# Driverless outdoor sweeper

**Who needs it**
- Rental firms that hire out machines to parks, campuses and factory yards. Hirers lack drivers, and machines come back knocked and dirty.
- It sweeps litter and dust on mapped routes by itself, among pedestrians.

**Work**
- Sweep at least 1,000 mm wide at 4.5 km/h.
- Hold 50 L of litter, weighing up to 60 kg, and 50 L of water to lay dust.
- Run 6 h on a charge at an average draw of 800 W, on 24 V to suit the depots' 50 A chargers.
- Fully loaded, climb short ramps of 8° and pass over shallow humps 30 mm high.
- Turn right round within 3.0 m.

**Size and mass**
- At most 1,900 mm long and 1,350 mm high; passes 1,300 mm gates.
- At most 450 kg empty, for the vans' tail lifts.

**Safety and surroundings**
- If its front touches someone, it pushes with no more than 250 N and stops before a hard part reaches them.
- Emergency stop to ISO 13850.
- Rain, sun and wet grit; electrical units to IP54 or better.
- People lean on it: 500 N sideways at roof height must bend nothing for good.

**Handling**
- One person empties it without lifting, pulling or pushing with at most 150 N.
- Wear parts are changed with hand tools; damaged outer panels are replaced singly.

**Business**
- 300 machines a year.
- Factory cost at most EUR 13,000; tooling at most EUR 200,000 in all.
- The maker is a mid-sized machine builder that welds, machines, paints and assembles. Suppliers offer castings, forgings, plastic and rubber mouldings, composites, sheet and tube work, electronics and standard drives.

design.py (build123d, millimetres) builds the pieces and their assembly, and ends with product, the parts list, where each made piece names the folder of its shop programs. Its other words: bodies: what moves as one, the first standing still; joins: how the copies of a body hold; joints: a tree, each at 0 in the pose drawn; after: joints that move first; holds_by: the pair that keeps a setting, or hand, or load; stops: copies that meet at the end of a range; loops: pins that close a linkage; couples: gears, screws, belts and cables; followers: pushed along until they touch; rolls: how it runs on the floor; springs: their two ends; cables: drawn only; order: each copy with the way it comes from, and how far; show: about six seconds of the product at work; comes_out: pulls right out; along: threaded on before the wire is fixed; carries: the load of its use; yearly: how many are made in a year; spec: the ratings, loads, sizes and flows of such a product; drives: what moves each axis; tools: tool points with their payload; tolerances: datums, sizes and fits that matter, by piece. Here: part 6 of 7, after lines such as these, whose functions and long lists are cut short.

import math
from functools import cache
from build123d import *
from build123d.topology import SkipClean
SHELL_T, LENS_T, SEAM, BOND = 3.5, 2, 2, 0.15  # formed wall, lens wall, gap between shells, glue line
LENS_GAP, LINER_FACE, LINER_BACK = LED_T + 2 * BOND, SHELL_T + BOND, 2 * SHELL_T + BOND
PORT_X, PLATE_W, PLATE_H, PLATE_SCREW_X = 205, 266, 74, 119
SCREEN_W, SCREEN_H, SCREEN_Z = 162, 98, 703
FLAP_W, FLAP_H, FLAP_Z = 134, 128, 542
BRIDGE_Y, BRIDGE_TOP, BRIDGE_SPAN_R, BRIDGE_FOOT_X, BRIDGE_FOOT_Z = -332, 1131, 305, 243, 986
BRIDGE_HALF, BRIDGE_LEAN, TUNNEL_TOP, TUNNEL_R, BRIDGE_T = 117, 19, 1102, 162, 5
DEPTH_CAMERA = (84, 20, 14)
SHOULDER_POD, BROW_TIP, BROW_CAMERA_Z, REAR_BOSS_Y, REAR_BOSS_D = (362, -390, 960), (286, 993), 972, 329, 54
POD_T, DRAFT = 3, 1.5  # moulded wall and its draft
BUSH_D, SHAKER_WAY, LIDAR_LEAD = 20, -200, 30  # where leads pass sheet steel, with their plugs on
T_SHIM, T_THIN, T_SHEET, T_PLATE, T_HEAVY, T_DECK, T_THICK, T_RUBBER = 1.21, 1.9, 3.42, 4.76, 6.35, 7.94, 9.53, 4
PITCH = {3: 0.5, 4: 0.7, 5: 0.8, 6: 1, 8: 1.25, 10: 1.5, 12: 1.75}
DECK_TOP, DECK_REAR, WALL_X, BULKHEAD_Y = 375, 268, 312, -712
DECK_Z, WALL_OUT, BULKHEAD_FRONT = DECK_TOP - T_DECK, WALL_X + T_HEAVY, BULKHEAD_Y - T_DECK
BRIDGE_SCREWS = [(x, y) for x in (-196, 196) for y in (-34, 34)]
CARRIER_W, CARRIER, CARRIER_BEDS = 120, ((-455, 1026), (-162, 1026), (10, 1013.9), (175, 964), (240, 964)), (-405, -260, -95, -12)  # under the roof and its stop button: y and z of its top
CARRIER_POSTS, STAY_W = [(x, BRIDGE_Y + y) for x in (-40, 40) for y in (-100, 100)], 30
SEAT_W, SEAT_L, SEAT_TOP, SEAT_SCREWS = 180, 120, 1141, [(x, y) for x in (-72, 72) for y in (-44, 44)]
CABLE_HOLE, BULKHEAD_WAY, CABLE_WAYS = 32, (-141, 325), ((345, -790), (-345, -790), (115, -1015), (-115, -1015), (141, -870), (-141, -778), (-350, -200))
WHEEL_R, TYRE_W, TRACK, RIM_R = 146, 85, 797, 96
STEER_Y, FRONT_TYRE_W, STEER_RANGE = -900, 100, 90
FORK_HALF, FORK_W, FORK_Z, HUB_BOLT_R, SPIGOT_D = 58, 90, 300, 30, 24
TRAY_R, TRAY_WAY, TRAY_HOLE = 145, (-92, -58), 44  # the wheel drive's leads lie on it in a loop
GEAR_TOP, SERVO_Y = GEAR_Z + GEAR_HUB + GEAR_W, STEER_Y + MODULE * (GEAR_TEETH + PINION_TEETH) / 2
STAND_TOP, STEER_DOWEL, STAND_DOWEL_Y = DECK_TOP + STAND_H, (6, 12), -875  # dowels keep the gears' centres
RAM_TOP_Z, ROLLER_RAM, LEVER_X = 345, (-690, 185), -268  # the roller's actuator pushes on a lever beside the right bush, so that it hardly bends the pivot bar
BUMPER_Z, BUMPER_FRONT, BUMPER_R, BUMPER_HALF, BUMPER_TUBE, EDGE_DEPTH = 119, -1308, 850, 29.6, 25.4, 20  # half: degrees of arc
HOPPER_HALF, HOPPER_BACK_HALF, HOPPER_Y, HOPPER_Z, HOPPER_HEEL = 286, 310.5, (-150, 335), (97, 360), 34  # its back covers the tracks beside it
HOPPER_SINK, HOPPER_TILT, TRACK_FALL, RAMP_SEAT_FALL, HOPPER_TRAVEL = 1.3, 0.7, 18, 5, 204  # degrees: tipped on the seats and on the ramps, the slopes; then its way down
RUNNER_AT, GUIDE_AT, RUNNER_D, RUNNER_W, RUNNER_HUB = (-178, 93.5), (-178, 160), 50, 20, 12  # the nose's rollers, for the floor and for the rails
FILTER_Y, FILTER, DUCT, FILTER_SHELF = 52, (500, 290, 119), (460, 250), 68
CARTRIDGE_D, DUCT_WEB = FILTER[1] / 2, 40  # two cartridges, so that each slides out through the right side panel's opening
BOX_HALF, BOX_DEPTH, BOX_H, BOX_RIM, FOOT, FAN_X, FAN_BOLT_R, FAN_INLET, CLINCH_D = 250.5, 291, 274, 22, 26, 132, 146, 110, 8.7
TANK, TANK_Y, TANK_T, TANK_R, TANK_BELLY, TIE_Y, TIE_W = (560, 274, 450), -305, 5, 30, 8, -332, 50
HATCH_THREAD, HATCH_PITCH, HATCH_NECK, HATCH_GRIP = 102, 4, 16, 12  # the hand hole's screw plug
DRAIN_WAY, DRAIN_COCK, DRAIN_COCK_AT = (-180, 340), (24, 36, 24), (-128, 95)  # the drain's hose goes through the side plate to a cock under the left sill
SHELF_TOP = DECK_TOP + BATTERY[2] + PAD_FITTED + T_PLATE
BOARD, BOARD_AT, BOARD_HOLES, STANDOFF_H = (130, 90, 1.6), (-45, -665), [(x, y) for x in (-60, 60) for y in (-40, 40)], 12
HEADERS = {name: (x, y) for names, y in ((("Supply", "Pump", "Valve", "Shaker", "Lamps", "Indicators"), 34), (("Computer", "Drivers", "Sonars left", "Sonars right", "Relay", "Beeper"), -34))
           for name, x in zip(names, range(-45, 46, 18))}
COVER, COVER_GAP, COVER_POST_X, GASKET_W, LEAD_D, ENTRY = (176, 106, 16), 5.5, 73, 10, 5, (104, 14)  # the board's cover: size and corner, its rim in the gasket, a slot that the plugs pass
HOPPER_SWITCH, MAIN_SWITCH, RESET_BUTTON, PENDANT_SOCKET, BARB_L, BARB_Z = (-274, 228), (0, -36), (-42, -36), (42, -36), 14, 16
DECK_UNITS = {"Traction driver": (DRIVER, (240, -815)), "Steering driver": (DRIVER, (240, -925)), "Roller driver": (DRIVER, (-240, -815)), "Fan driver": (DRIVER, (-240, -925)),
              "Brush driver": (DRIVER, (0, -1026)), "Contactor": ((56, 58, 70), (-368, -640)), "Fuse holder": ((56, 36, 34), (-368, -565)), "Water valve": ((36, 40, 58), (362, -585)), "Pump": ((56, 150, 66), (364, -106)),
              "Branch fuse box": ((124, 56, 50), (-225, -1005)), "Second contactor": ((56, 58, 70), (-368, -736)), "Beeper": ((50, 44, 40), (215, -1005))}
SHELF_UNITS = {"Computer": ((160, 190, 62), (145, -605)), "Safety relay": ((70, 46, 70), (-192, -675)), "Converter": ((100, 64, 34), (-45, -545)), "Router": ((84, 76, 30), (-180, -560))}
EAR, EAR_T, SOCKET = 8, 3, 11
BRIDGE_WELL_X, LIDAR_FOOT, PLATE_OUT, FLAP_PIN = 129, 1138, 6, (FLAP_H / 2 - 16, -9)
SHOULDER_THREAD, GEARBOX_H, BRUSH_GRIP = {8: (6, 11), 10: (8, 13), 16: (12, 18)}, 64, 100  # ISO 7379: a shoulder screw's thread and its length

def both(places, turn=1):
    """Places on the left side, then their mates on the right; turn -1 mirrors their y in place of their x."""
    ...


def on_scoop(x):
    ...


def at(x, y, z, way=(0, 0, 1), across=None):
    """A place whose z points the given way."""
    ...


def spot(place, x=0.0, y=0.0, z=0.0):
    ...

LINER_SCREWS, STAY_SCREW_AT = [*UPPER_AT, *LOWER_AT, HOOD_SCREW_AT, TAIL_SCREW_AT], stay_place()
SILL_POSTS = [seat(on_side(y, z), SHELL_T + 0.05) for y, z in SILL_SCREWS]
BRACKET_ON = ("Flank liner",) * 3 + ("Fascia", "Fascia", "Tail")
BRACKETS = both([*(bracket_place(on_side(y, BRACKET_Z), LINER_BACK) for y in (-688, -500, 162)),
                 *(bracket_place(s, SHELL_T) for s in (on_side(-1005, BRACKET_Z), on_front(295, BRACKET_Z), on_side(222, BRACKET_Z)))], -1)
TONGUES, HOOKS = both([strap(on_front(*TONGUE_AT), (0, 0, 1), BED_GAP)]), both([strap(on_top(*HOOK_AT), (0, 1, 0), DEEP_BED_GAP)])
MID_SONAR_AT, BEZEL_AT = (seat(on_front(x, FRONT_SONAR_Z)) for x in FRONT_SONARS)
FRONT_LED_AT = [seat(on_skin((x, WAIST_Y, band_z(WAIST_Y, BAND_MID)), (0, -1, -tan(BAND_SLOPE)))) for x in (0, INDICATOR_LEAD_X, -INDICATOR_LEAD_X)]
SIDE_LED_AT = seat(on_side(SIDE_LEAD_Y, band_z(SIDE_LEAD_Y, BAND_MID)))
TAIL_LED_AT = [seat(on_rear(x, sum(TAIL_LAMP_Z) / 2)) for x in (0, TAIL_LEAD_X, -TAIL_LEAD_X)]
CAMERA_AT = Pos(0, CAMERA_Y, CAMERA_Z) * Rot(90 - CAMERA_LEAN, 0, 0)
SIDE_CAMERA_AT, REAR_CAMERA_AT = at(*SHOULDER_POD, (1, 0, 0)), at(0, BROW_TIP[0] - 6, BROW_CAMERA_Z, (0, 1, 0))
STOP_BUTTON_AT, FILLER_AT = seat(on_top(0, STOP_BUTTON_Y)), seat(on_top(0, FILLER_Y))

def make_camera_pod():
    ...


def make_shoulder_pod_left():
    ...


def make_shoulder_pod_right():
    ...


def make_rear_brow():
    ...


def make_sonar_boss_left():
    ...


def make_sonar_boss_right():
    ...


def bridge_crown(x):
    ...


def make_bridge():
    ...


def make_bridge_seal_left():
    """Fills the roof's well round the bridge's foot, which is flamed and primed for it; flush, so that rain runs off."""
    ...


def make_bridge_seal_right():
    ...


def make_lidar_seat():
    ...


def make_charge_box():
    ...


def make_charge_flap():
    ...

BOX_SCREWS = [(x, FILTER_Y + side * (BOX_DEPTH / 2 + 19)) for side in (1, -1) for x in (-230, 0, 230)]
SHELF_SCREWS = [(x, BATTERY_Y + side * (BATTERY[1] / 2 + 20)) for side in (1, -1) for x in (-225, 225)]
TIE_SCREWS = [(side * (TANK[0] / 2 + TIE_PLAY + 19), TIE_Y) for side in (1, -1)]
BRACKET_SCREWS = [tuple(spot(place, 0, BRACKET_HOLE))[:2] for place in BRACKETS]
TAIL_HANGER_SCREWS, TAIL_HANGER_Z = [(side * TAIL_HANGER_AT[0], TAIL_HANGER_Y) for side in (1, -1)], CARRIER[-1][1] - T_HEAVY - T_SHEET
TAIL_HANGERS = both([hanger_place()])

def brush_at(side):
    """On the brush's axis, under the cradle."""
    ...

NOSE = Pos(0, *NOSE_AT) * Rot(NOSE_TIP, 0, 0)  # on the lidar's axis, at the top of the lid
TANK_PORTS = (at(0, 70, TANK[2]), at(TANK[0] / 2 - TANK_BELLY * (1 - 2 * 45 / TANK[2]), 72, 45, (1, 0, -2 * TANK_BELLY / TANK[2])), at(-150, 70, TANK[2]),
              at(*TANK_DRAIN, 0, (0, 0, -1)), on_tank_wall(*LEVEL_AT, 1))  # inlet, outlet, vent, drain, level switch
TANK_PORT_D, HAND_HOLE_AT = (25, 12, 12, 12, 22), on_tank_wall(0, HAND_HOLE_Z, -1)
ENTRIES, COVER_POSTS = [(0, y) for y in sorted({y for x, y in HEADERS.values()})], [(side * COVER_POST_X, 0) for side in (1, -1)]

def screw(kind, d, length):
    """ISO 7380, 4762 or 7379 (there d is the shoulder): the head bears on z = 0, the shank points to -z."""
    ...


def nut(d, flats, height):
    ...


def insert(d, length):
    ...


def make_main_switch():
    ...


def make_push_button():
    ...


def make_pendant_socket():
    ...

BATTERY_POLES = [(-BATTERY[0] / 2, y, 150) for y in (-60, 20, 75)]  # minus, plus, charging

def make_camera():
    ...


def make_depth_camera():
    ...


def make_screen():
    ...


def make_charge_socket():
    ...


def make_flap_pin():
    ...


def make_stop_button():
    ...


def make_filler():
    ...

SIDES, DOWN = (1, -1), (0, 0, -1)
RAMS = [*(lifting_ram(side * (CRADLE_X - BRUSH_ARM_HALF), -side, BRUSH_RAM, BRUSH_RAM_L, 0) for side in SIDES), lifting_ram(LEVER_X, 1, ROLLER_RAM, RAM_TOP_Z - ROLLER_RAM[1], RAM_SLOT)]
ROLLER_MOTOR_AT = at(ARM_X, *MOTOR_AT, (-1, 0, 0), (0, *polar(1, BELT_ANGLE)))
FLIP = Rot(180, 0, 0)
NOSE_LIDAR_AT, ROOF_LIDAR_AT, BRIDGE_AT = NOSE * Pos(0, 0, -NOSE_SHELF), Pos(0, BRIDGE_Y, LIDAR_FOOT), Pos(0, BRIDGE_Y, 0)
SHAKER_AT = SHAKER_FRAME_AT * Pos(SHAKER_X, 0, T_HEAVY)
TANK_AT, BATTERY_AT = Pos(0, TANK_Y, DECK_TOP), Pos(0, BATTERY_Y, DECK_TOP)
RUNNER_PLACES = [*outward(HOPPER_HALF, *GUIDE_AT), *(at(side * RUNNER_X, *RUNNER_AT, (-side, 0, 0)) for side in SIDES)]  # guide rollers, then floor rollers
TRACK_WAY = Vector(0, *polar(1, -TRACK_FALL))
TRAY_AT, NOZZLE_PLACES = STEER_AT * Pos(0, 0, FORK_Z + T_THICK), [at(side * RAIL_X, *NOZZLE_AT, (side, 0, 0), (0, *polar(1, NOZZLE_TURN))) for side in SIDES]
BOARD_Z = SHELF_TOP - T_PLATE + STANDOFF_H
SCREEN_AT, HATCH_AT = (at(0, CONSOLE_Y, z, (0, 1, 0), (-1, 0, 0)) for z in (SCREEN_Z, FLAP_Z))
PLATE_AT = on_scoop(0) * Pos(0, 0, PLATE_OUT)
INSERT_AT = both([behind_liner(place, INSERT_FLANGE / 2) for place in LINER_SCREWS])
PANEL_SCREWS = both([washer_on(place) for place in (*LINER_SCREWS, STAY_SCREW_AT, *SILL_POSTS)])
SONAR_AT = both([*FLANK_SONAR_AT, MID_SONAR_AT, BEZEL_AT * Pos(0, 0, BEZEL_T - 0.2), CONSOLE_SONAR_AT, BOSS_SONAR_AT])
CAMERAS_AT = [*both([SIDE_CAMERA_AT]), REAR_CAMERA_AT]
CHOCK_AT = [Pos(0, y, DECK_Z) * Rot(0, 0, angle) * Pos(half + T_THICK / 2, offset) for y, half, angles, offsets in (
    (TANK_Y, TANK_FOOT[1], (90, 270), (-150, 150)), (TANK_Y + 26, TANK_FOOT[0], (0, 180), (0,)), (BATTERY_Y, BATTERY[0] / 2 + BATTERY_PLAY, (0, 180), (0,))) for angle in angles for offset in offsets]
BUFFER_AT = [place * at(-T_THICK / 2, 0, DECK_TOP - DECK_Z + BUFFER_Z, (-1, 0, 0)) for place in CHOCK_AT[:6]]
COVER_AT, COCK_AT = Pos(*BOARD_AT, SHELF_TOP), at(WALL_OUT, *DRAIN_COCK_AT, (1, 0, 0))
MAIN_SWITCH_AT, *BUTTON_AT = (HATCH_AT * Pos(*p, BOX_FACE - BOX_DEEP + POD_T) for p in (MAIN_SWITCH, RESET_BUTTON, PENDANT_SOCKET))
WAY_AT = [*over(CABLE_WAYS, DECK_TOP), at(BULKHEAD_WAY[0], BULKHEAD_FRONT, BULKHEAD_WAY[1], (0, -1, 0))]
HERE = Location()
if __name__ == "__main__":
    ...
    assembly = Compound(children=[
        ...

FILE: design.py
        *[PLATE_AT * Pos(side * PLATE_SCREW_X, 0, T_THIN) * screw("ISO7380", 4, 6) for side in SIDES],  # Plate screw
        *[place * insert(4, 5) for place in (*(PLATE_AT * Pos(side * PLATE_SCREW_X, 0) for side in SIDES), *(BRIDGE_AT * Pos(x, y, bridge_crown(x) - 1.5) for x, y in SEAT_SCREWS))],  # Small insert
        HERE * make_camera_pod(),  # Camera pod-1
        CAMERA_AT * Pos(0, 8, -3) * make_depth_camera(),  # Depth camera-1
        HERE * make_shoulder_pod_left(),  # Shoulder pod left-1
        HERE * make_shoulder_pod_right(),  # Shoulder pod right-1
        HERE * make_rear_brow(),  # Rear brow-1
        *[place * make_camera() for place in CAMERAS_AT],  # Camera
        HERE * make_sonar_boss_left(),  # Sonar boss left-1
        HERE * make_sonar_boss_right(),  # Sonar boss right-1
        SCREEN_AT * make_screen(),  # Screen-1
        HATCH_AT * make_charge_box(),  # Charge box-1

        HATCH_AT * make_charge_flap(),  # Charge flap-1
        HATCH_AT * at(-FLAP_W / 2 - 3, *FLAP_PIN, (1, 0, 0)) * make_flap_pin(),  # Flap pin-1
        HATCH_AT * Pos(0, 0, -36) * make_charge_socket(),  # Charge socket-1
        MAIN_SWITCH_AT * make_main_switch(),  # Main switch-1
        BUTTON_AT[0] * make_push_button(),  # Push button-1
        BUTTON_AT[1] * make_pendant_socket(),  # Pendant socket-1
        STOP_BUTTON_AT * make_stop_button(),  # Stop button-1
        *[place * FLIP * nut(22, 26, 2.5) for place in (STOP_BUTTON_AT * Pos(0, 0, -LINER_BACK - 0.1), *(switch * Pos(0, 0, -POD_T) for switch in (MAIN_SWITCH_AT, *BUTTON_AT)))],  # Switch nut
        FILLER_AT * make_filler(),  # Filler-1
        BRIDGE_AT * make_bridge(),  # Bridge-1
        HERE * make_bridge_seal_left(),  # Bridge seal left-1
        HERE * make_bridge_seal_right(),  # Bridge seal right-1
        *[BRIDGE_AT * Pos(x, y, BRIDGE_FOOT_Z) * FLIP * insert(6, BRIDGE_T) for x, y in BRIDGE_SCREWS],  # Bridge insert
        *[BRIDGE_AT * Pos(x, y, BRIDGE_FOOT_Z - T_PLATE) * FLIP * screw("ISO4762", 6, 10) for x, y in BRIDGE_SCREWS],  # Bridge screw
        BRIDGE_AT * make_lidar_seat(),  # Lidar seat-1
        *[BRIDGE_AT * Pos(x, y, SEAT_TOP - 7) * screw("ISO4762", 4, 20) for x, y in SEAT_SCREWS],  # Seat screw
    ])


# ================================================================ the product
def made(material, finish, *names):
    return {name: {"folder": name.lower().replace(" ", "_"), "material": material, "finish": finish} for name in names}


def standard(size, *names, finish="zinc steel"):
    return {name: {"bought": size, "finish": finish} for name in names}


def bought(what, finish, grams, material="steel", **more):
    return {"bought": what, "finish": finish, "grams": grams, "material": material, **more}


def shoulder_screw(d, length, grams):
    thread, more = SHOULDER_THREAD[d]
    return bought(f"shoulder screw {d} x {length}, M{thread}", "zinc steel", grams, threads=[{"male": True, "d": thread, "pitch": PITCH[thread], "from": [0, 0, -length], "to": [0, 0, -length - more]}])


def some(name, *numbers):
    return [f"{name}-{k}" for k in numbers]


def many(name, count, first=1):
    return some(name, *range(first, first + count))


def one(*names):
    return [f"{name}-1" for name in names]


def joined(how, firsts, seconds):
    """Each of the firsts to the one second, or to its share of the seconds."""
    return [[first, seconds[k * len(seconds) // len(firsts)], how] for k, first in enumerate(firsts)]


def shell_of(name, left):
    return f"{name} {'left' if left else 'right'}-1" if name.startswith("Flank") else f"{name}-1"


def put(copies, way=(0, 0, 1), travel=60, **more):
    return [{"put": copies, "from": list(Vector(way).normalized()), "travel": travel, **more}]


def moved(copies, *path):
    return [{"put": copies, "path": [list(step) for step in path]}]


def each(copies, places, travel=30):
    """One by one, each along its own z."""
    return [step for copy, place in zip(copies, places) for step in put([copy], Plane(place).z_dir, travel)]


def pair(name, travel=60, count=1):
    """From the left, then from the right."""
    return put(many(name, count), LEFT, travel) + put(many(name, count, count + 1), RIGHT, travel)


def group(name, first, *steps):
    return [{"group": name, "steps": [{"put": [first]}, *(step for part in steps for step in part)]}]


def hinge(name, on, moves, point, axis=(1, 0, 0), **more):
    return {"name": name, "type": "hinge", "on": on, "moves": moves, "at": list(point), "axis": list(axis), **more}


def drive(joint, by, rated, peak, speed, brake=False):
    return {"joint": joint, "by": by, "rated": rated, "peak": peak, "speed": speed, "brake": brake}


LEFT, RIGHT, AHEAD, BEHIND, UP = (1, 0, 0), (-1, 0, 0), (0, -1, 0), (0, 1, 0), (0, 0, 1)
HANDS, LIFTS = ("left", "right"), ("left brush", "right brush", "roller")
S235, COATED, WHITE, GREY, BLACK = "mild steel S235", "#232426 paint", "#f1f2f4 plastic", "#3c3e41 plastic", "black plastic"
FRAME_PLATES = ("Deck", "Side plate", "Bulkhead", "Cross member", "Chamber front", "Chamber rear", "Nose rail", "Nose band", "Bumper sleeve", "Hopper rail", "Hopper keeper", "Hopper ramp left", "Hopper ramp right", "Mouth frame", "Flank stay", "Tapped post", "Stub axle", "Axle rib", "Hook rib", "Actuator boss",
                "Hoop", "Roof plate", "Actuator lug", "Pivot lug", "Tapped pivot lug", "Latch hook", "Chock")
WHEEL_DRIVE, SERVO, ROLLER_MOTOR = "hub motor 24 V 800 W, 28:1 planetary, brake with hand release, encoder, tyre 292 x 100, IP65", "servo gear motor 24 V 200 W, 30:1 planetary, brake, IP65", "brushless motor 24 V 400 W 2000 rpm, IP65"
BRUSH_MOTOR, RAM, FAN = "worm gear motor 24 V 90 W, 30:1, 100 rpm, IP65", "linear actuator 24 V 30 W, 750 N, stroke 40, end switches, position sensor, IP66", "brushless motor 24 V 300 W 2800 rpm with radial fan and outlet guard, IP55"
ENCODER, TAPER, LIDAR, LATCH, REAR_WHEEL = "absolute encoder, hollow shaft 25, 12 V 1 W, IP65", "taper roller bearing 32007 X, 35 x 62 x 18", "16-line lidar 12 V 9 W, IP67", "toggle latch with wire bail", "solid rubber wheel 292 x 85 on steel rim"
HATCH_SCREWED = {"d": HATCH_THREAD, "pitch": HATCH_PITCH, "from": [0, 0, HATCH_NECK], "to": [0, 0, HATCH_NECK - HATCH_GRIP]}
SONAR_COUNT, SONAR_ON = len(SONAR_AT) // 2, ("Flank", "Flank", "Fascia", None, "Tail", None)
LAMPS = {"Front lamp": ("Fascia", "Front band", "white", 12, 60), "Tail lamp": ("Tail", "Tail lens", "amber", 8, 40),  # the shell under it, the lens over it, colour, watts, grams
         **{f"{lamp} {hand}": (shell.format(hand), f"{lens} {hand}", *rating) for hand in HANDS for lamp, shell, lens, *rating in (
             ("Side lamp", "Flank {}", "Side band", "white", 12, 70), ("Front indicator", "Fascia", "Front lens", "amber", 6, 25), ("Rear indicator", "Tail", "Tail lens", "amber", 4, 12))}}


def carried(shell, left, name, hosts):
    """The copies of that name which are bonded to a shell on one side."""
    return [f"{name}-{k + 1 + len(hosts) * (not left)}" for k, host in enumerate(hosts) if host == shell]


def dressed(shell, *lefts):
    """Steps that bond brackets and sonars to a shell."""
    inward = [place * Rot(-90, 0, 0) for place in BRACKETS]
    kinds = (("Bracket bond", BRACKET_ON, inward), ("Body bracket", BRACKET_ON, inward), ("Sonar", SONAR_ON, SONAR_AT))
    return [step for left in lefts for name, hosts, places in kinds for copy in carried(shell, left, name, hosts) for step in each([copy], [places[int(copy.split("-")[1]) - 1]], 40)]


def lit(lamp, way):
    """Steps that bond a lamp's LED sheet, then its lens."""
    return put(one(lamp), way) + put(one(LAMPS[lamp][1]), way)


def side_steps(k, hand):
    """Builds and hangs a flank; the light band is then taped along flank and roof."""
    way, count = (LEFT, RIGHT)[k], len(LINER_SCREWS)
    inserts = each(many("Liner insert", count, k * count + 1), [place * FLIP for place in INSERT_AT[k * count:]], 15)
    side = group(f"{hand} side", f"Flank liner {hand}-1", inserts, put(one(f"Arch lip {hand}"), way, 100), put(one(f"Flank {hand}"), way), dressed("Flank liner", not k), dressed("Flank", not k))
    return side + put([f"@{hand} side"], way, 400) + lit(f"Side lamp {hand}", way)


def door_steps(k):
    """A chamber door with its skirt."""
    out, inward = (SIDES[k], 0, 0), (-SIDES[k], 0, 0)
    door = group(f"{HANDS[k]} door", f"Chamber door-{k + 1}", put([f"Side skirt-{k + 1}"], inward), put(many("Skirt strip", 2, 2 * k + 1), inward), put(many("Strip screw", 4, 4 * k + 1), out), put(many("Strip nut", 4, 4 * k + 1), inward))
    return door + put([f"@{HANDS[k]} door"], out, 100) + put(some("Door screw", *range(k + 1, 9, 2)), out)


def brush_steps(k, hand):
    """Builds and hangs a side brush's arm."""
    n, side = k + 1, SIDES[k]
    out, axis = (side, 0, 0), Plane(brush_at(side)).z_dir
    arm = group(f"{hand} brush arm", f"Brush pivot tube-{n}", put([f"Brush arm-{2 * n - 1}"], LEFT), put([f"Brush arm-{2 * n}"], RIGHT), put([f"Actuator boss-{2 * n - 1}"], (-side, 0, 0), 20),
                put([f"Brush bush-{2 * n - 1}"], LEFT), put([f"Brush bush-{2 * n}"], RIGHT))
    head = group(f"{hand} brush head", f"Brush cradle-{n}", put([f"Brush motor-{n}", f"Brush motor shaft-{n}"], axis, 150), put(many("Brush motor screw", 4, 4 * k + 1), -axis),
                 put([f"Brush hub-{n}"], -axis), put([f"Shaft washer-{n + 3}"], -axis), put([f"Shaft screw-{n + 3}"], -axis))
    screws = [f"Cradle screw-{4 * k + j}" for j in (1, 2, 3, 4)]
    return (arm + head + put([f"@{hand} brush arm"], AHEAD, 500) + put([f"Brush pin-{n}"], out, 150) + put([f"Brush pin nut-{n}"], (-side, 0, 0), 20) + put([f"@{hand} brush head"], -axis, 200)
            + put(screws[::2], out, 20) + put(screws[1::2], (-side, 0, 0), 20))


def ram_steps(k, travel=50):
    way = Plane(RAMS[k]["screw"][0]).z_dir
    return put([f"Lift actuator-{k + 1}", f"Lift actuator rod-{k + 1}"], way, travel) + put(many("Actuator pin", 2, 2 * k + 1), way, 45)


def wheel_steps(k):
    n, out = k + 1, (SIDES[k], 0, 0)
    bearing = lambda j: [f"Wheel bearing inner-{2 * k + j}", f"Wheel bearing outer-{2 * k + j}"]
    wheel = [{"group": f"{HANDS[k]} wheel", "steps": [{"put": [f"Rear rim-{n}", f"Rear tyre-{n}"]}, *put(bearing(1), (-out[0], 0, 0)), *put([f"Wheel spacer-{n}"], out), *put(bearing(2), out, 80)]}]
    return wheel + put([f"@{HANDS[k]} wheel"], out, 150) + put([f"Axle washer-{n}"], out) + put([f"Axle screw-{n}"], out)


def roller_end_steps(k):
    """Stub, bearings and cup of one end, built aside."""
    n, out = k + 1, (SIDES[k], 0, 0)
    rings = [put([f"Roller bearing inner-{2 * k + j}", f"Roller bearing outer-{2 * k + j}"], out, 80) for j in (2, 1)]
    return group(f"{HANDS[k]} roller end", f"Roller stub-{n}", put([f"Bearing cup-{n}"], out, 90), *rings) + put([f"@{HANDS[k]} roller end"], out, 150)


NOSE_UP, CAMERA_OUT, PLATE_OUTWARD = (Plane(place).z_dir for place in (NOSE, CAMERA_AT, PLATE_AT))
DECK_SCREWS = [len(BOX_SCREWS), len(TIE_SCREWS), len(SHELF_SCREWS), len(BRACKET_SCREWS)]
BOX_BOLTS, TIE_BOLTS, SHELF_BOLTS, BRACKET_BOLTS = (many("Deck screw", count, 1 + sum(DECK_SCREWS[:k])) for k, count in enumerate(DECK_SCREWS))
DECK_EARS = 2 * len(DECK_UNITS)

ORDER = (
    group("frame", "Deck-1", put(many("Side plate", 2), DOWN), put(one("Bulkhead"), DOWN, 300), put(one("Chamber front", "Chamber rear"), DOWN, 330), put(one("Mouth frame"), BEHIND, 450), put(one("Cross member")), put(one("Latch hook"), BEHIND),
          put(one("Hook rib"), BEHIND, 120), put(many("Nose rail", 2), DOWN, 260), put(one("Nose band"), AHEAD), put(many("Bumper sleeve", 2), DOWN), put(many("Hopper keeper", 2), BEHIND, 500), put(many("Hopper rail", 2), DOWN, 150),
          put(one("Hopper ramp left", "Hopper ramp right"), BEHIND, 250), each(many("Tapped post", 4), both(SILL_POSTS)), pair("Stub axle"), pair("Axle rib", 100, 2), put(many("Actuator lug", 3), DOWN), each(some("Actuator boss", 2, 4, 6), [ram["boss"][1] for ram in RAMS], 20),
          put(many("Pivot lug", 2) + many("Tapped pivot lug", 2), AHEAD), put(many("Chock", len(CHOCK_AT))), put(many("Hoop", 2)), put(one("Roof plate")), put(many("Flank stay", 2), AHEAD))
    + [{"put": ["@frame"]}] + put(["Cable bush-1"], DOWN, 20) + put(one("Hopper seal"), DOWN, 200) + moved(one("Mouth seal"), (0, 30, 0), (0, 0, -20)) + each(many("Deck grommet", len(WAY_AT)), WAY_AT, 20)
    + put(one("Hose grommet", "Drain cock"), LEFT, 20) + put(many("Cock screw", 2), LEFT, 20) + put(["Blanking plug-2"], RIGHT, 20)
    + put(one("Hopper switch")) + put(["Hopper switch nut-1"], DOWN, 20) + put(["Hopper switch nut-2"])
    + put(one("Litter flap", "Chamber flap"), DOWN, 140) + put(many("Clamp strip", 2), DOWN, 140) + put(many("Strip screw", 4, 9), AHEAD, 25) + put(many("Strip screw", 4, 13), BEHIND, 25)
    + put(many("Strip nut", 4, 9), BEHIND, 15) + put(many("Strip nut", 4, 13), AHEAD, 15)
    + group("lift lever", "Lift lever-1", put(["Arm boss-3"], RIGHT), put(["Actuator boss-5"], LEFT, 20)) + pair("Pivot bush") + moved(["@lift lever"], (0, 0, 95), (0, 20, 0), (-200, 0, 0)) + put(one("Pivot bar"), LEFT, 800)
    + put(["Boss bolt-3"], DOWN) + moved(["Boss nut-3"], (0, 0, 20), (0, -50, 0), (0, 0, -200)) + ram_steps(2, 50 - LEVER_X) + put(one("Roller broom"), LEFT, 700) + door_steps(0) + door_steps(1) + roller_end_steps(0) + roller_end_steps(1)
    + group("drive arm", "Drive arm-1", put(one("Arm boss", "Guard back"), LEFT), put(["Slot cover-1"], RIGHT), put(one("Roller motor", "Roller motor shaft"), RIGHT), put(many("Roller motor screw", 4), LEFT))
    + group("idler arm", "Idler arm-1", put(["Arm boss-2"], RIGHT), put(["Slot cover-2"], LEFT)) + put(["@drive arm"], LEFT, 260) + put(["@idler arm"], RIGHT, 120) + pair("Cup screw", count=4)
    + [step for k, side in enumerate(SIDES) for step in moved([f"Boss bolt-{k + 1}"], (0, 50, 0), (side * 150, 0, 0))] + put(["Boss nut-1", "Boss nut-2"], AHEAD, 30)
    + put(one("Pulley spacer"), LEFT) + put(one("Pulley key"), BEHIND, 20)
    + put(one("Motor pulley", "Roller pulley"), LEFT) + put(one("Belt"), in_place="wound")  # the endless belt is slipped over the flanges with the motor slid back
    + put(one("Pulley washer"), LEFT) + put(one("Pulley screw"), LEFT) + put(one("Idler collar"), RIGHT)
    + put(["Shaft washer-2"], LEFT) + put(["Shaft screw-2"], LEFT) + put(["Shaft washer-3"], RIGHT) + put(["Shaft screw-3"], RIGHT)
    + put(many("Guard post", 2), LEFT) + put(one("Belt guard"), LEFT) + put(many("Guard washer", 2), LEFT) + put(many("Guard screw", 2), LEFT)
    + group("bumper", "Bumper bar-1", put(many("Bumper stay", 2), BEHIND), put(one("Safety edge"), AHEAD), each(many("Bumper plug", 2), [Rot(0, 0, side * BUMPER_HALF) * at(0, 0, 0, (side, 0, 0)) for side in SIDES]),
            pair("Stay pin", 30), put(many("Spring seat", 2), BEHIND, 280), put(many("Bumper spring", 2), BEHIND, 280), put(many("Spring seat", 2, 3), BEHIND, 120))
    + put(many("Stay glide", 2), AHEAD, 40) + put(many("Stay glide", 2, 3), BEHIND, 40) + put(["@bumper"], AHEAD, 480) + pair("Bumper washer", 20) + pair("Bumper bolt", 55)  # a rod through the stay's end holds the spring forward meanwhile
    + [step for k, side in enumerate(SIDES) for copy in (f"Bumper washer-{k + 3}", f"Bumper nut-{k + 1}") for step in put([copy], (-side, 0, 0), 20)]
    + pair("Nozzle", 30) + brush_steps(0, "left") + brush_steps(1, "right") + ram_steps(0) + ram_steps(1)
    + group("steering head", "Steering housing-1", put(["Kingpin bearing cup-1"], DOWN), put(["Kingpin bearing cup-2"]), put(many("Steering dowel", 2))) + put(["@steering head"], DOWN, 300) + put(many("Housing screw", 4))
    + group("fork", "Fork top-1", put(one("Kingpin")), put(many("Fork leg", 2), DOWN), put(one("Lead tray"), UP, 170), put(one("Tray grommet"), UP, 20), put(one("Kingpin seal"), UP, 170), put(["Kingpin bearing cone-1"], UP, 160),
            put(one("Wheel drive stator", "Wheel drive rim", "Front tyre"), DOWN, 320), put(one("Fork shim"), DOWN, 100), pair("Wheel drive screw", count=4))
    + group("gear", "Steering gear-1", put(one("Steering stop pin")))
    + put(["@fork"], DOWN, 460) + put(["Kingpin bearing cone-2"], UP, 120) + put(one("Gear key"), LEFT, 20) + put(["@gear"], UP, 100) + put(one("Kingpin nut"), UP, 80)
    + group("servo", "Servo stand-1", put(many("Steering stop", 2), DOWN), put(["Gear guard-1"], BEHIND), put(["Gear guard-2"], AHEAD), put(many("Steering dowel", 2, 3), DOWN), put(one("Steering servo", "Steering servo shaft")), put(many("Servo screw", 4), DOWN),
            put(one("Steering pinion"), DOWN), put(["Shaft washer-1"], DOWN), put(["Shaft screw-1"], DOWN))
    + put(["@servo"], UP, 120) + put(many("Stand screw", 4)) + put(one("Steering encoder", "Steering encoder rotor")) + put(one("Encoder set screw"), LEFT, 20) + put(many("Unit screw", 2, DECK_EARS + 3))
    + wheel_steps(0) + wheel_steps(1) + put(one(*DECK_UNITS), UP, 300) + put(many("Unit screw", DECK_EARS))
    + [step for buffer, place in zip(many("Tank buffer", len(BUFFER_AT)), BUFFER_AT) for step in moved([buffer], Plane(place).z_dir * 30, (0, 0, 100))]
    + group("roof carrier", "Roof carrier-1", put(many("Carrier post", len(CARRIER_POSTS)), DOWN), put(many("Carrier bond", len(CARRIER_BEDS))))
    + group("roof", "Roof liner-1", put(one("Shoulder left"), (1, 0, 1)), put(one("Shoulder right"), (-1, 0, 1)), put(one("Roof hatch")), put(one("Roof"), UP, 200), put(["@roof carrier"], DOWN, 200),
            put(one("Shoulder pod left"), LEFT), put(one("Shoulder pod right"), RIGHT), pair("Camera"), each(one("Filler", "Stop button", "Switch nut"), [FILLER_AT, STOP_BUTTON_AT, STOP_BUTTON_AT * FLIP], 60))
    + put(["@roof"], UP, 250) + put(many("Carrier screw", len(CARRIER_POSTS)), DOWN)
    + group("roof lidar", "Lidar seat-1", put(["Lidar-2", "Lidar cap-2"]), put(one("Lidar washer"), DOWN), put(one("Roof lidar screw"), DOWN))
    + group("bridge", "Bridge-1", put(many("Bridge insert", 4), DOWN), put(many("Small insert", 4, 3)), put(["@roof lidar"]), put(many("Seat screw", 4)))
    + put(["@bridge"], UP, 200) + put(many("Bridge screw", 4), DOWN) + put(one("Bridge seal left", "Bridge seal right"), in_place="poured")
    + group("tank", "Water tank-1", put(one("Tank inlet")), each([*many("Tank outlet", 3), "Level switch-1"], TANK_PORTS[1:], 80), each(one("Hand hole ring", "Hand hole lid"), [HAND_HOLE_AT] * 2))
    + moved(["@tank"], (0, 0, 80), (0, 750, 0))
    + group("tank tie", "Tank tie-1", put(many("Tank pad", 2), DOWN, 500)) + moved(["@tank tie"], (0, 0, 80), (0, 700, 0)) + put(TIE_BOLTS)
    + group("shaker", "Shaker frame-1", put(many("Shaker stud", 2)), *(put(many(name, 2), UP, 110) for name in ("Stud nut", "Stud washer", "Filter spring")), put(one("Shaker")), put(many("Unit screw", 2, DECK_EARS + 1)))
    + group("filter hood", "Filter hood-1", put(one("Filter shelf"), DOWN, 100), put(one("Filter wall"), AHEAD), put(one("Filter end"), LEFT), put(one("Filter frame"), RIGHT), put(["Door nut-1"], LEFT, 20), put(["Door nut-2"], LEFT, 20), put(many("Fan nut", 3), DOWN, 20), put(["Cable bush-2"]),
            moved(one("Duct seal"), (0, 0, 5), (-520, 0, 0)), moved(["@shaker"], (0, 0, -35), (-520, 0, 0)), put(many("Sponge washer", 2)), put(many("Wing nut", 2)), put(one("Fan", "Fan wheel")), put(many("Fan screw", 3)))
    + moved(["@filter hood"], (0, 0, 60), (0, 450, 0)) + [step for bolt in BOX_BOLTS for step in put([bolt], UP, 320)]
    + moved(one("Battery"), (0, 0, 260), (0, -600, 0))
    + group("shelf", "Shelf-1", put(many("Shelf leg", 2), DOWN), put(many("Standoff", 4), DOWN), put(many("Foam pad", 2), DOWN)) + moved(["@shelf"], (0, 0, 260), (0, -620, 0)) + put(SHELF_BOLTS)
    + put(one(*SHELF_UNITS, "Control board"), UP, 100) + put(many("Unit screw", 2 * len(SHELF_UNITS), DECK_EARS + 5) + many("Board screw", 4), UP, 110)
    + put(one("Cover gasket")) + put(many("Guard post", 2, 3)) + put(one("Board cover")) + put(many("Guard washer", 2, 3)) + put(many("Guard screw", 2, 3)) + put(many("Cover grommet", len(ENTRIES)), UP, 20)
    # each shell has its brackets bonded on beforehand, and is screwed to the deck by them
    + side_steps(0, "left") + side_steps(1, "right")
    + group("charging hatch", "Charge box-1", put(one("Charge socket"), AHEAD), put(one("Main switch", "Push button", "Pendant socket"), BEHIND, 90), put(many("Switch nut", 3, 2), AHEAD), put(one("Charge flap"), BEHIND), put(one("Flap pin"), LEFT, 160))
    + group("tail", "Tail-1", dressed("Tail", True, False), *(lit(lamp, BEHIND) for lamp in LAMPS if LAMPS[lamp][0] == "Tail"), put(one("Rear brow", "Sonar boss left", "Sonar boss right"), BEHIND),
            put(some("Sonar", SONAR_COUNT, 2 * SONAR_COUNT) + ["Camera-3"], BEHIND), put(one("Screen"), AHEAD), put(["@charging hatch"], AHEAD), each(many("Hanger bond", 2) + many("Tail hanger", 2), [place * FLIP for place in TAIL_HANGERS * 2]))
    + put(["@tail"], BEHIND, 400) + [step for bolt, (x, y) in zip(many("Hanger screw", 2), TAIL_HANGER_SCREWS) for step in moved([bolt], (0, 0, -230), (-300 - x, 0, 0), (0, -200, 0), (-200, 0, 0))]
    + group("fascia", "Fascia-1", dressed("Fascia", True, False), each(many("Sonar bezel", 2) + some("Sonar", 4, SONAR_COUNT + 4), both([BEZEL_AT]) * 2, 40), each(many("Strap bond", 2) + many("Seam strap", 2), [place * FLIP for place in TONGUES * 2]),
            lit("Front lamp", AHEAD), lit("Front indicator left", (1, -1, 0)), lit("Front indicator right", (-1, -1, 0)),
            each(many("Long-range sonar", 2), [on_scoop(side * PORT_X) for side in SIDES]), *(put(copies, PLATE_OUTWARD) for copies in (one("Plate holder"), many("Small insert", 2), one("Number plate"), many("Plate screw", 2))))
    + put(["@fascia"], AHEAD, 400)
    + [step for bolt, (x, y) in zip(BRACKET_BOLTS, BRACKET_SCREWS) for step in moved([bolt], (0, 0, 190), (math.copysign(390, x) - x, -200 - y, 0), (math.copysign(200, x), 0, 0))]
    + group("camera pod", "Camera pod-1", put(one("Depth camera"), -CAMERA_OUT, 120))
    + group("hood", "Hood-1", put(["@camera pod"], CAMERA_OUT), each(many("Hook bond", 2) + many("Seam strap", 2, 3), [place * FLIP for place in HOOKS * 2])) + moved(["@hood"], (0, -45, 0), (0, -200, 400))
    # the cartridges and their door go in through the right side panel's opening, as in service
    + moved(["Filter-1"], (0, -CARTRIDGE_D, 0), (-750, 0, 0)) + put(["Filter-2"], RIGHT, 750)
    + group("filter door", "Filter door-1", put(one("Door gasket", "Filter pad"), LEFT)) + moved(["@filter door"], (-40, 0, 0), (0, 0, 78), (0, -124, 0), (-200, 0, 0))
    + [step for knob in many("Star knob", 2) for step in moved([knob], (-40, 0, 0), (0, -124, 78), (-200, 0, 0))]
    + put(one("Upper panel left", "Lower panel left"), LEFT) + put(one("Upper panel right", "Lower panel right"), RIGHT)
    + each(many("Panel washer", len(PANEL_SCREWS)), PANEL_SCREWS) + each(many("Panel screw", len(PANEL_SCREWS)), PANEL_SCREWS)
    + group("nose", "Nose bracket-1", put(["Cable bush-3"], -NOSE_UP, 20), put(one("Nose cover"), AHEAD, 150), put(one("Nose lid"), NOSE_UP), put(many("Lidar dowel", 2), NOSE_UP), put(["Lidar-1", "Lidar cap-1"], NOSE_UP), put(one("Nose lidar screw"), -NOSE_UP))
    + put(["@nose"], AHEAD, 200) + put(many("Nose screw", 2), BEHIND, 30) + put(many("Nose nut", 2), AHEAD, 16)
    + [step for k in (0, 1) for step in put([f"Side brush-{k + 1}"], -Plane(brush_at(1)).z_dir, 200) + put(many("Brush screw", 3, 3 * k + 1), -Plane(brush_at(1)).z_dir)]
    + group("hopper", "Hopper tub-1", pair("Hopper side"), put(many("Handle stay", 2), UP, 200), put(one("Hopper lid")), put(many("Hopper peg", 2)), put(one("Hopper handle"), UP, 200), pair("Hopper wheel pad"), pair("Hopper wheel fork"),
            put(one("Latch plate"), BEHIND), put(many("Hopper roller lug", 2), AHEAD), put(many("Hopper wheel", 2), DOWN, 100), pair("Hopper wheel axle"), each(many("Hopper roller", 4) + many("Hopper roller axle", 4), RUNNER_PLACES * 2, 50),
            *(moved([f"Hopper wheel nut-{k + 1}"], (-side * 12, 0, 0), (0, 0, -60)) for k, side in enumerate(SIDES)), put(one("Blanking plug", "Type plate"), UP, 20),
            pair("Hopper skid"), *(moved(copies, (-side * 70, 0, 0), (0, 0, 150)) for k, side in enumerate(SIDES) for copies in ([f"Skid backing-{k + 1}"], many("Skid screw", 2, 2 * k + 1))))
    + [{**moved(["@hopper"], TRACK_WAY * HOPPER_TRAVEL, (0, 400, 0))[0], "turn": {"at": [0, *GUIDE_AT], "axis": list(RIGHT), "angle": HOPPER_TILT}}]
    + moved(one("Latch base", "Latch lever", "Latch grip", "Latch bail"), (0, 0, 16), (0, 80, 0)) + put(many("Latch screw", 4), BEHIND))


# ================================================================ cables and hoses
def cable(d, *corners, finish="black rubber"):
    """Straight runs with round bends through corners. A body's name among them holds from there on, and the lead hangs free from the bend before it to the bend after the next run."""
    points, body, through = [], "frame", []
    for corner in corners:
        if isinstance(corner, str):
            body = corner
        else:
            points.append((body, Vector(corner)))
    for k, ((first, a), (last, b)) in enumerate(zip(points, points[1:])):
        way, ends = (b - a).normalized(), (k > 0, k < len(points) - 2)
        bend = min(4 * d, (b - a).length / max(sum(ends), 1) - 1)
        if first == last:
            through += [[first, list(a + way * bend * ends[0]), list(way)], [last, list(b - way * bend * ends[1]), list(way)]]
    return {"d": d, "finish": finish, "through": through}


def plug(name, pin, z, row=0):
    """A pin of a unit's socket, and the point over it at height z."""
    (w, d, h), (x, y) = {**DECK_UNITS, **SHELF_UNITS}[name]
    x, y = x + pin, y - d / 2 + SOCKET + row
    return [(x, y, (DECK_TOP if name in DECK_UNITS else SHELF_TOP) + h + 1), (x, y, z)]


def link(d, first, first_pin, last, last_pin, z, *between, **more):
    return cable(d, *plug(first, first_pin, z), *((x, y, z) for x, y in between), *plug(last, last_pin, z)[::-1], **more)


def header(name, z):
    """A connector of the control board, and the point over it."""
    x, y = (a + b for a, b in zip(BOARD_AT, HEADERS[name]))
    return [(x, y, BOARD_Z + BOARD[2]), (x, y, z)]


def lead_in(place, tail, room=30):
    """The last two corners of a lead that enters a fitting from behind."""
    return [spot(place, z=-tail - room), spot(place, z=-tail)]


def chained(d, places, tail, room=30):
    """Short leads from each fitting to the next."""
    return [cable(d, *lead_in(a, tail, room)[::-1], *lead_in(b, tail, room)) for a, b in zip(places, places[1:])]


def down(way, top, foot, dx=0, dy=0):
    """Through one of the deck's cable ways."""
    x, y = CABLE_WAYS[way]
    return [(x + dx, y + dy, top), (x + dx, y + dy, foot)]


def to_lamp(place, beside=0.0, room=45):
    """The last two corners of a lead that reaches an LED sheet through the shell."""
    return lead_in(place * Pos(beside, 0), -BOND, room)


def hub_lead(d, pin, *beside):
    """One of the wheel drive's leads: down through the deck, then in a loose loop of 450 mm on the tray, of which full lock takes 370."""
    (x, y), (u, v), z = CABLE_WAYS[4], TRAY_WAY, FORK_Z + 34
    loop = [(x, y, 500), (x, y, z), (x, y + 72, z), "fork", (-137, STEER_Y + 90, z), (-125, STEER_Y + 10, z), (u, STEER_Y + v - 6, z), (u, STEER_Y + v, 250), (u, STEER_Y, 210), (u, STEER_Y, WHEEL_R + SPIGOT_D / 2 - beside[2])]
    return cable(d, *plug("Traction driver", pin, 500 + beside[2]), *(p if isinstance(p, str) else Vector(p) + beside for p in loop))


def from_hatch(start, x, z):
    """From the charging hatch over the filter's door, and on between tank and hoops."""
    return [start, (start.X, 218, start.Z), (start.X - 30, 218, z), (x, 120, z), (x, -470, z)]


RED, HOSE, LANE, UNDER = "#b3261e rubber", "#9fb6c4 rubber", 302, DECK_Z - 30
MINUS, PLUS, CHARGE = (spot(BATTERY_AT, x - 14, y, z) for x, y, z in BATTERY_POLES)
SONARS = [[SONAR_AT[k + j] for j in (2, 3, 0, 1, 5, 4)] for k in (0, SONAR_COUNT)]
SIDE_LEDS = both([SIDE_LED_AT])
PUMP_X, PUMP_Y = DECK_UNITS["Pump"][1]
PUMP_Z, PUMP_HALF = DECK_TOP + DECK_UNITS["Pump"][0][2] - DECK_UNITS["Pump"][0][0] / 2, DECK_UNITS["Pump"][0][1] / 2 + BARB_L
(VALVE_X, VALVE_Y), VALVE_Z, VALVE_HALF = DECK_UNITS["Water valve"][1], DECK_TOP + BARB_Z, DECK_UNITS["Water valve"][0][1] / 2 + BARB_L

CABLES = [
    # power: single cores of 35 mm2 from the battery; two cores of 16 mm2 to the traction driver and from the charging socket, of 10 mm2 to the roller's driver
    cable(12, PLUS, *plug("Fuse holder", 12, PLUS.Z)[::-1], finish=RED),
    link(12, "Fuse holder", -12, "Contactor", -12, 496, finish=RED), link(12, "Contactor", 12, "Second contactor", 12, 496, finish=RED),
    link(12, "Second contactor", -12, "Branch fuse box", -37, 500, (-340, -850), (-330, -960), finish=RED),
    cable(12, MINUS, (-322, MINUS.Y, MINUS.Z), (-305, -950, 520), *plug("Branch fuse box", -25, 520)[::-1]),
    cable(6, MINUS, (-298, MINUS.Y + 8, MINUS.Z), (-298, -625, 710), *plug("Converter", -32, 734)[::-1]),
    cable(16, spot(HATCH_AT, z=-53), (0, 213, FLAP_Z), (-325, 250, 500), (-335, 140, 400), (-335, -100, 400), (-LANE, -200, 430), (-LANE, -430, 430), (-LANE - 36, CHARGE.Y + 20, CHARGE.Z), CHARGE),
    cable(8, *from_hatch(spot(MAIN_SWITCH_AT, z=-32), 5 - LANE, 776), *plug("Fuse holder", 4, 640)[::-1]),
    link(15, "Branch fuse box", -11, "Roller driver", -22, 490), link(10, "Branch fuse box", 2, "Fan driver", 17, 470), link(10, "Branch fuse box", 12, "Brush driver", -36, 468),
    link(18, "Branch fuse box", 26, "Traction driver", -34, 530, (-90, -985), (170, -985)), link(10, "Branch fuse box", 38, "Steering driver", 16, 498, (-120, -1000), (200, -1000)),
    link(5, "Traction driver", 26, "Steering driver", 0, 460), link(5, "Steering driver", 32, "Brush driver", 36, 460), link(5, "Brush driver", -16, "Fan driver", 32, 452), link(5, "Fan driver", 0, "Roller driver", 0, 452),
    link(6, "Fuse holder", 0, "Converter", -24, 720, (-300, -540)), link(5, "Converter", -12, "Safety relay", 19, 700), link(6, "Converter", 24, "Computer", -48, 700),
    cable(LEAD_D, *plug("Converter", 0, 680), *header("Supply", 680)[::-1]),
    # motors: the wheel drive has three single cores of 16 mm2 and a lead for brake and encoder, the roller three cores of 10 mm2
    hub_lead(9, -19, 5, 5, 5), hub_lead(9, -9, 5, -5, -5), hub_lead(9, 1, -5, 5, -5), hub_lead(7, 11, -5, -5, 5),
    cable(10, *plug("Steering driver", -30, STAND_TOP + 150), (110, SERVO_Y, STAND_TOP + 150), (43, SERVO_Y, STAND_TOP + 150)),
    cable(5, *plug("Steering driver", -16, 495), (0, -957, 495), (0, -957, STAND_TOP + 14), (0, STEER_Y - 29, STAND_TOP + 14)),
    cable(15, *plug("Roller driver", 33, 490), *down(5, 490, BULKHEAD_WAY[1], -3, -4), (BULKHEAD_WAY[0] - 3, -630, BULKHEAD_WAY[1]), (-110, -600, 300), "roller arms", (40, -570, 290), *lead_in(ROLLER_MOTOR_AT * FLIP, 196, 50)),
    cable(10, *plug("Fan driver", -30, 575), (-LANE, -800, 575), (-LANE, -480, 792), (-LANE, -120, 792), (-100, FILTER_Y, 792), (FAN_X - 50, FILTER_Y, 792)),
    *(cable(7, *plug("Brush driver", side * 22, 535), (side * 330, -960, 535), *down(k, 535, UNDER, side * 7), (side * 352, -815, 310), f"{HANDS[k]} brush arm", *lead_in(brush_at(side) * at(-18 * side, 100, T_SHEET + GEARBOX_H - 2, DOWN), 0, 40))
      for k, side in enumerate(SIDES)),
    *(cable(5, *plug("Brush driver", side * 10, 552), (side * 318, -950, 552), *down(k, 552, UNDER + 8, -side * 7), f"{LIFTS[k]} actuator", *lead_in(RAMS[k]["eye"][1] * at(0, 54, -80, (0, -1, 0)), 0, 26)) for k, side in enumerate(SIDES)),
    cable(5, *plug("Brush driver", 0, 566), *down(5, 566, BULKHEAD_WAY[1], 8), (BULKHEAD_WAY[0] + 8, -660, BULKHEAD_WAY[1]), "roller actuator", *lead_in(RAMS[2]["eye"][1] * at(18, 36, -70, (-1, 0, 0)), 0, 40)),
    # control
    cable(LEAD_D, *header("Computer", 690), *plug("Computer", -36, 690)[::-1]), link(5, "Computer", -24, "Router", 0, 712, (20, -610)),
    cable(LEAD_D, *header("Drivers", 674), (-65, -750, 674), (160, -750, 674), *plug("Traction driver", 33, 620)[::-1]),
    cable(LEAD_D, *header("Beeper", 700), (120, -830, 700), *plug("Beeper", 0, 600)[::-1]),
    cable(LEAD_D, *header("Pump", 730), (LANE, -490, 730), (LANE, -160, 600), (PUMP_X, PUMP_Y + 40, 520), (PUMP_X, PUMP_Y + 40, DECK_TOP + DECK_UNITS["Pump"][0][2])),
    cable(LEAD_D, *header("Valve", 742), (300, -620, 742), *plug("Water valve", 0, 620)[::-1]),  # four cores: two go on from the valve's plug to the level switch
    cable(4, *plug("Water valve", -8, 560), (LANE, -500, 560), (LANE, -135, 560), *lead_in(TANK_AT * TANK_PORTS[4] * FLIP, 16, 22)),
    cable(LEAD_D, *header("Shaker", 754), (-6 - LANE, -480, 776), (-6 - LANE, -120, 776), (SHAKER_WAY, FILTER_Y, 776), (SHAKER_WAY, FILTER_Y, SHAKER_AT.position.Z + 29), spot(SHAKER_AT, -23, 0, 29)),
    # the stop circuit
    cable(LEAD_D, *header("Relay", 708), *plug("Safety relay", 12, 708)[::-1]), link(5, "Safety relay", -19, "Contactor", 0, 705), link(5, "Safety relay", -12, "Second contactor", 0, 714),
    cable(5, *plug("Safety relay", 5, 730, -6), (-150, -765, 730), (170, -765, 660), *plug("Traction driver", 40, 620)[::-1]),
    cable(5, *plug("Safety relay", 19, 756, 6), *plug("Computer", -30, 756, 6)[::-1]),
    cable(5, *plug("Safety relay", -5, 740), (-200, -560, 860), (-60, -200, 905), *lead_in(STOP_BUTTON_AT, 48, 40)),
    cable(4, (*HOPPER_SWITCH, HOPPER_Z[1] + 52.5), (*HOPPER_SWITCH, 750), (3 - LANE, 120, 750), (3 - LANE, -470, 750), *plug("Safety relay", -19, 750, 6)[::-1]),
    cable(4, *from_hatch(spot(HATCH_AT, 17, 0, -53), 6 - LANE, 804), *plug("Safety relay", -12, 804, 6)[::-1]),
    *(cable(4, *from_hatch(spot(place, z=-32), -4 - LANE, 804 + 8 * k), *plug("Safety relay", 7 * k - 2, 804 + 8 * k, 6)[::-1]) for k, place in enumerate(BUTTON_AT)),
    cable(5, *plug("Safety relay", -2, 722, -6), (-150, -780, 700), *down(3, 620, UNDER, 6), (-100, -1085, UNDER), (-100, -1085, 150), (-100, -1130, 110), "bumper", (-100, -1230, 100), (-100, -1240, 160), (-100, BUMPER_FRONT + 16, 160), (-100, BUMPER_FRONT + 16, BUMPER_Z + BUMPER_TUBE / 2)),
    # lamps: each string has three cores, plus and two switched returns, and a lamp takes the return of its own channel: white or tail, left or right
    cable(LEAD_D, *header("Lamps", 790), *to_lamp(SIDE_LEDS[1], 2.4)), cable(4, *to_lamp(SIDE_LEDS[1], -2.4)[::-1], (-200, -930, 640), *to_lamp(FRONT_LED_AT[0], -2.4)),
    cable(4, *to_lamp(FRONT_LED_AT[0], 2.4)[::-1], (200, -930, 640), *to_lamp(SIDE_LEDS[0], -2.4)),
    cable(4, *to_lamp(SIDE_LEDS[0], 2.4)[::-1], (LANE - 8, -470, 790), (LANE - 8, -140, 850), (60, 200, 890), *to_lamp(TAIL_LED_AT[0])),
    cable(LEAD_D, *header("Indicators", 766), (-120, -860, 700), *to_lamp(FRONT_LED_AT[2])), cable(4, *to_lamp(FRONT_LED_AT[2], 2.6, 60)[::-1], *to_lamp(FRONT_LED_AT[1], -2.4, 60)),
    cable(4, *to_lamp(FRONT_LED_AT[1], 2.4)[::-1], (LANE, -800, 690), (LANE, -470, 800), (LANE, -140, 820), *to_lamp(TAIL_LED_AT[1], 2.4)), cable(4, *to_lamp(TAIL_LED_AT[1], -2.4, 60)[::-1], *to_lamp(TAIL_LED_AT[2], 0, 60)),
    *(cable(LEAD_D, *header(f"Sonars {hand}", 684), (side * 70, -770, 684), (side * 150, -980, 600), *lead_in(on_scoop(side * PORT_X), 14)) for hand, side in zip(HANDS, SIDES)),
    *(lead for side, row in zip(SIDES, SONARS) for lead in (cable(4, *lead_in(on_scoop(side * PORT_X), 14, 20)[::-1], *lead_in(row[0], 26, 20)), *chained(4, row[:3], 26),
                                                            cable(4, *lead_in(row[2], 26)[::-1], (side * 390, 0, 480), *lead_in(row[3], 26)), *chained(4, row[3:], 26, 44))),
    # the computer's sensors
    cable(6, *plug("Computer", 48, 800), (196, -470, 890), (196, BRIDGE_Y, 890), (196, BRIDGE_Y, 1006), (150, BRIDGE_Y, 1052), (100, BRIDGE_Y, 1090), (60, BRIDGE_Y, 1109), (30, BRIDGE_Y, 1114), spot(ROOF_LIDAR_AT, LIDAR_LEAD, 0, 8)),
    cable(6, *plug("Computer", -12, 705), (125, -790, 705), *down(2, 620, UNDER, -7), (60, -1080, UNDER), (60, -1080, 160), *lead_in(NOSE_LIDAR_AT * Pos(LIDAR_LEAD, 0), -8, 150)),
    cable(4, *plug("Computer", 0, 800), *lead_in(CAMERA_AT * Pos(0, 8), 3 + DEPTH_CAMERA[2], 110)),
    *(cable(4, *plug("Computer", 24 + 12 * side, 780 + 10 * side), (side * 250, -470, 880), (side * 270, -345, 900), (side * 312, -360, 958), *lead_in(place, 13, 34)) for side, place in zip(SIDES, CAMERAS_AT)),
    cable(4, *plug("Computer", 24, 820), (100, -470, 880), (100, 120, 900), (90, 195, BROW_CAMERA_Z), *lead_in(REAR_CAMERA_AT, 13, 50)),
    cable(5, *plug("Computer", 6, 812), (-70, -470, 868), (-70, -100, 868), (-70, 200, SCREEN_Z + 30), *lead_in(SCREEN_AT, SHELL_T + 24, 40)),
    cable(24, *lead_in(FILLER_AT, 36, 55)[::-1], *lead_in(TANK_AT * TANK_PORTS[0] * FLIP, 22, 70), finish=HOSE),
    cable(11, spot(TANK_AT * TANK_PORTS[2], z=22), spot(TANK_AT * TANK_PORTS[2], z=70), *down(6, 850, 300), finish=HOSE),  # vent and overflow
    cable(11, spot(TANK_AT * TANK_PORTS[3], z=22), spot(TANK_AT * TANK_PORTS[3], z=62), (WALL_X - 50, *DRAIN_WAY), (WALL_OUT + 50, *DRAIN_WAY), (WALL_OUT + 15, DRAIN_COCK_AT[0], 240), spot(COCK_AT, 0, DRAIN_COCK[1] / 2 + BARB_L, 15), finish=HOSE),
    cable(11, spot(TANK_AT * TANK_PORTS[1], z=22), (PUMP_X, TANK_Y + TANK_PORTS[1].position.Y, PUMP_Z + 4), (PUMP_X, PUMP_Y - PUMP_HALF, PUMP_Z), finish=HOSE),
    cable(8, (PUMP_X, PUMP_Y + PUMP_HALF, PUMP_Z), (PUMP_X, PUMP_Y + PUMP_HALF + 35, PUMP_Z), (PUMP_X + 8, PUMP_Y + PUMP_HALF + 35, 530), (PUMP_X + 8, -470, 530), (VALVE_X, -500, VALVE_Z), (VALVE_X, VALVE_Y + VALVE_HALF, VALVE_Z), finish=HOSE),
    *(cable(7, (VALVE_X + 9 * side, VALVE_Y - VALVE_HALF, VALVE_Z), (VALVE_X + 9 * side, -660, VALVE_Z), (VALVE_X + 9 * side, -660, 585 + 14 * k), (300, -790, 585 + 14 * k), *down(2 + k, 585 + 14 * k, 290, side * 7),
            *lead_in(NOZZLE_PLACES[k], 16, 34), finish=HOSE) for k, side in enumerate(SIDES)),
]

product = {
    "name": "Driverless outdoor sweeper",
    "yearly": 300,
    "pieces": {
        **made(S235, COATED, *FRAME_PLATES, "Chamber door", "Fork top", "Fork leg", "Kingpin", "Servo stand", "Steering stop", "Drive arm", "Guard back", "Idler arm", "Arm boss", "Brush arm", "Brush pivot tube", "Brush cradle", "Bumper bar", "Bumper stay",
               "Nose bracket", "Nose cover", "Nose lid", "Hopper tub", "Hopper side", "Hopper lid", "Hopper handle", "Handle stay", "Hopper wheel fork", "Hopper wheel pad", "Latch plate", "Filter hood", "Filter door", "Gear guard", "Tank tie", "Shelf", "Shelf leg", "Clamp strip", "Body bracket",
               "Skirt strip", "Lead tray", "Slot cover", "Lift lever", "Hopper peg", "Hopper roller lug", "Tail hanger", "Filter wall", "Filter shelf", "Filter end", "Filter frame", "Shaker frame", "Roof carrier", "Carrier post"),
        **made(S235, "zinc steel", "Wheel spacer", "Pulley spacer", "Idler collar", "Steering housing", "Bearing cup", "Fork shim", "Skid backing"),
        **made("acetal (POM)", BLACK, "Hopper skid", "Spring seat"),
        **made("spring steel", "zinc steel", "Bumper spring", "Filter spring"),
        **made("steel C45", "zinc steel", "Pivot bar"),
        **made("steel C45", "blackened steel", "Steering gear", "Steering pinion", "Roller stub"),
        **made("aluminium 6061-T6", "#2a2b2d paint", "Brush hub"),
        **made("aluminium 5052-H32", "#e4e5e7 paint", "Number plate"), **made("aluminium 5052-H32", "#3c3e41 paint", "Type plate"),
        **made("phosphor bronze", "bronze", "Pivot bush"),
        **made("rubber", "black rubber", "Side skirt", "Chamber flap", "Litter flap"),
        **made("foam", "black rubber", "Hopper seal", "Duct seal", "Mouth seal", "Door gasket", "Foam pad", "Tank pad", "Tank buffer", "Filter pad", "Cover gasket"),
        # every shell that sees the sun is painted
        **made("ABS", "#f1f2f4 paint", *(f"{name} {hand}" for name in ("Flank", "Upper panel", "Lower panel", "Shoulder") for hand in HANDS), "Roof hatch", "Fascia", "Tail"), **made("ABS", "#3c3e41 paint", "Roof"),
        **made("ABS", WHITE, *(f"{name} {hand}" for name in ("Flank liner", "Arch lip") for hand in HANDS), "Roof liner", "Seam strap"),
        **made("ABS", GREY, "Belt guard"),
        **made("PC", "clear", "Board cover"),
        **made("ABS", "#0b0b0d paint", "Hood"),
        **made("PC", "#ffffff plastic", "Side band left", "Side band right", "Front band"),
        **made("PC", "#ff9a12 plastic", "Front lens left", "Front lens right", "Tail lens", "Tail lens left", "Tail lens right"),
        **made("ASA", GREY, "Camera pod", "Shoulder pod left", "Shoulder pod right", "Sonar boss left", "Sonar boss right", "Lidar seat", "Charge box", "Charge flap"),
        **made("ASA", WHITE, "Rear brow", "Plate holder"),
        **made("HDPE", GREY, "Bridge"),
        **made("HDPE", "#e8e6dc plastic", "Water tank"),
        **made("FR4", "green", "Control board"),
        # every screw that has no lock nut goes in with medium thread-locker, which also seals those of the board's cover
        **standard("ISO7380 M6x10", "Door screw", "Deck screw", "Cradle screw", "Hanger screw"), **standard("ISO7380 M6x20", "Strip screw", "Skid screw"), **standard("ISO7380 M6x16", "Panel screw", finish="blackened steel"),
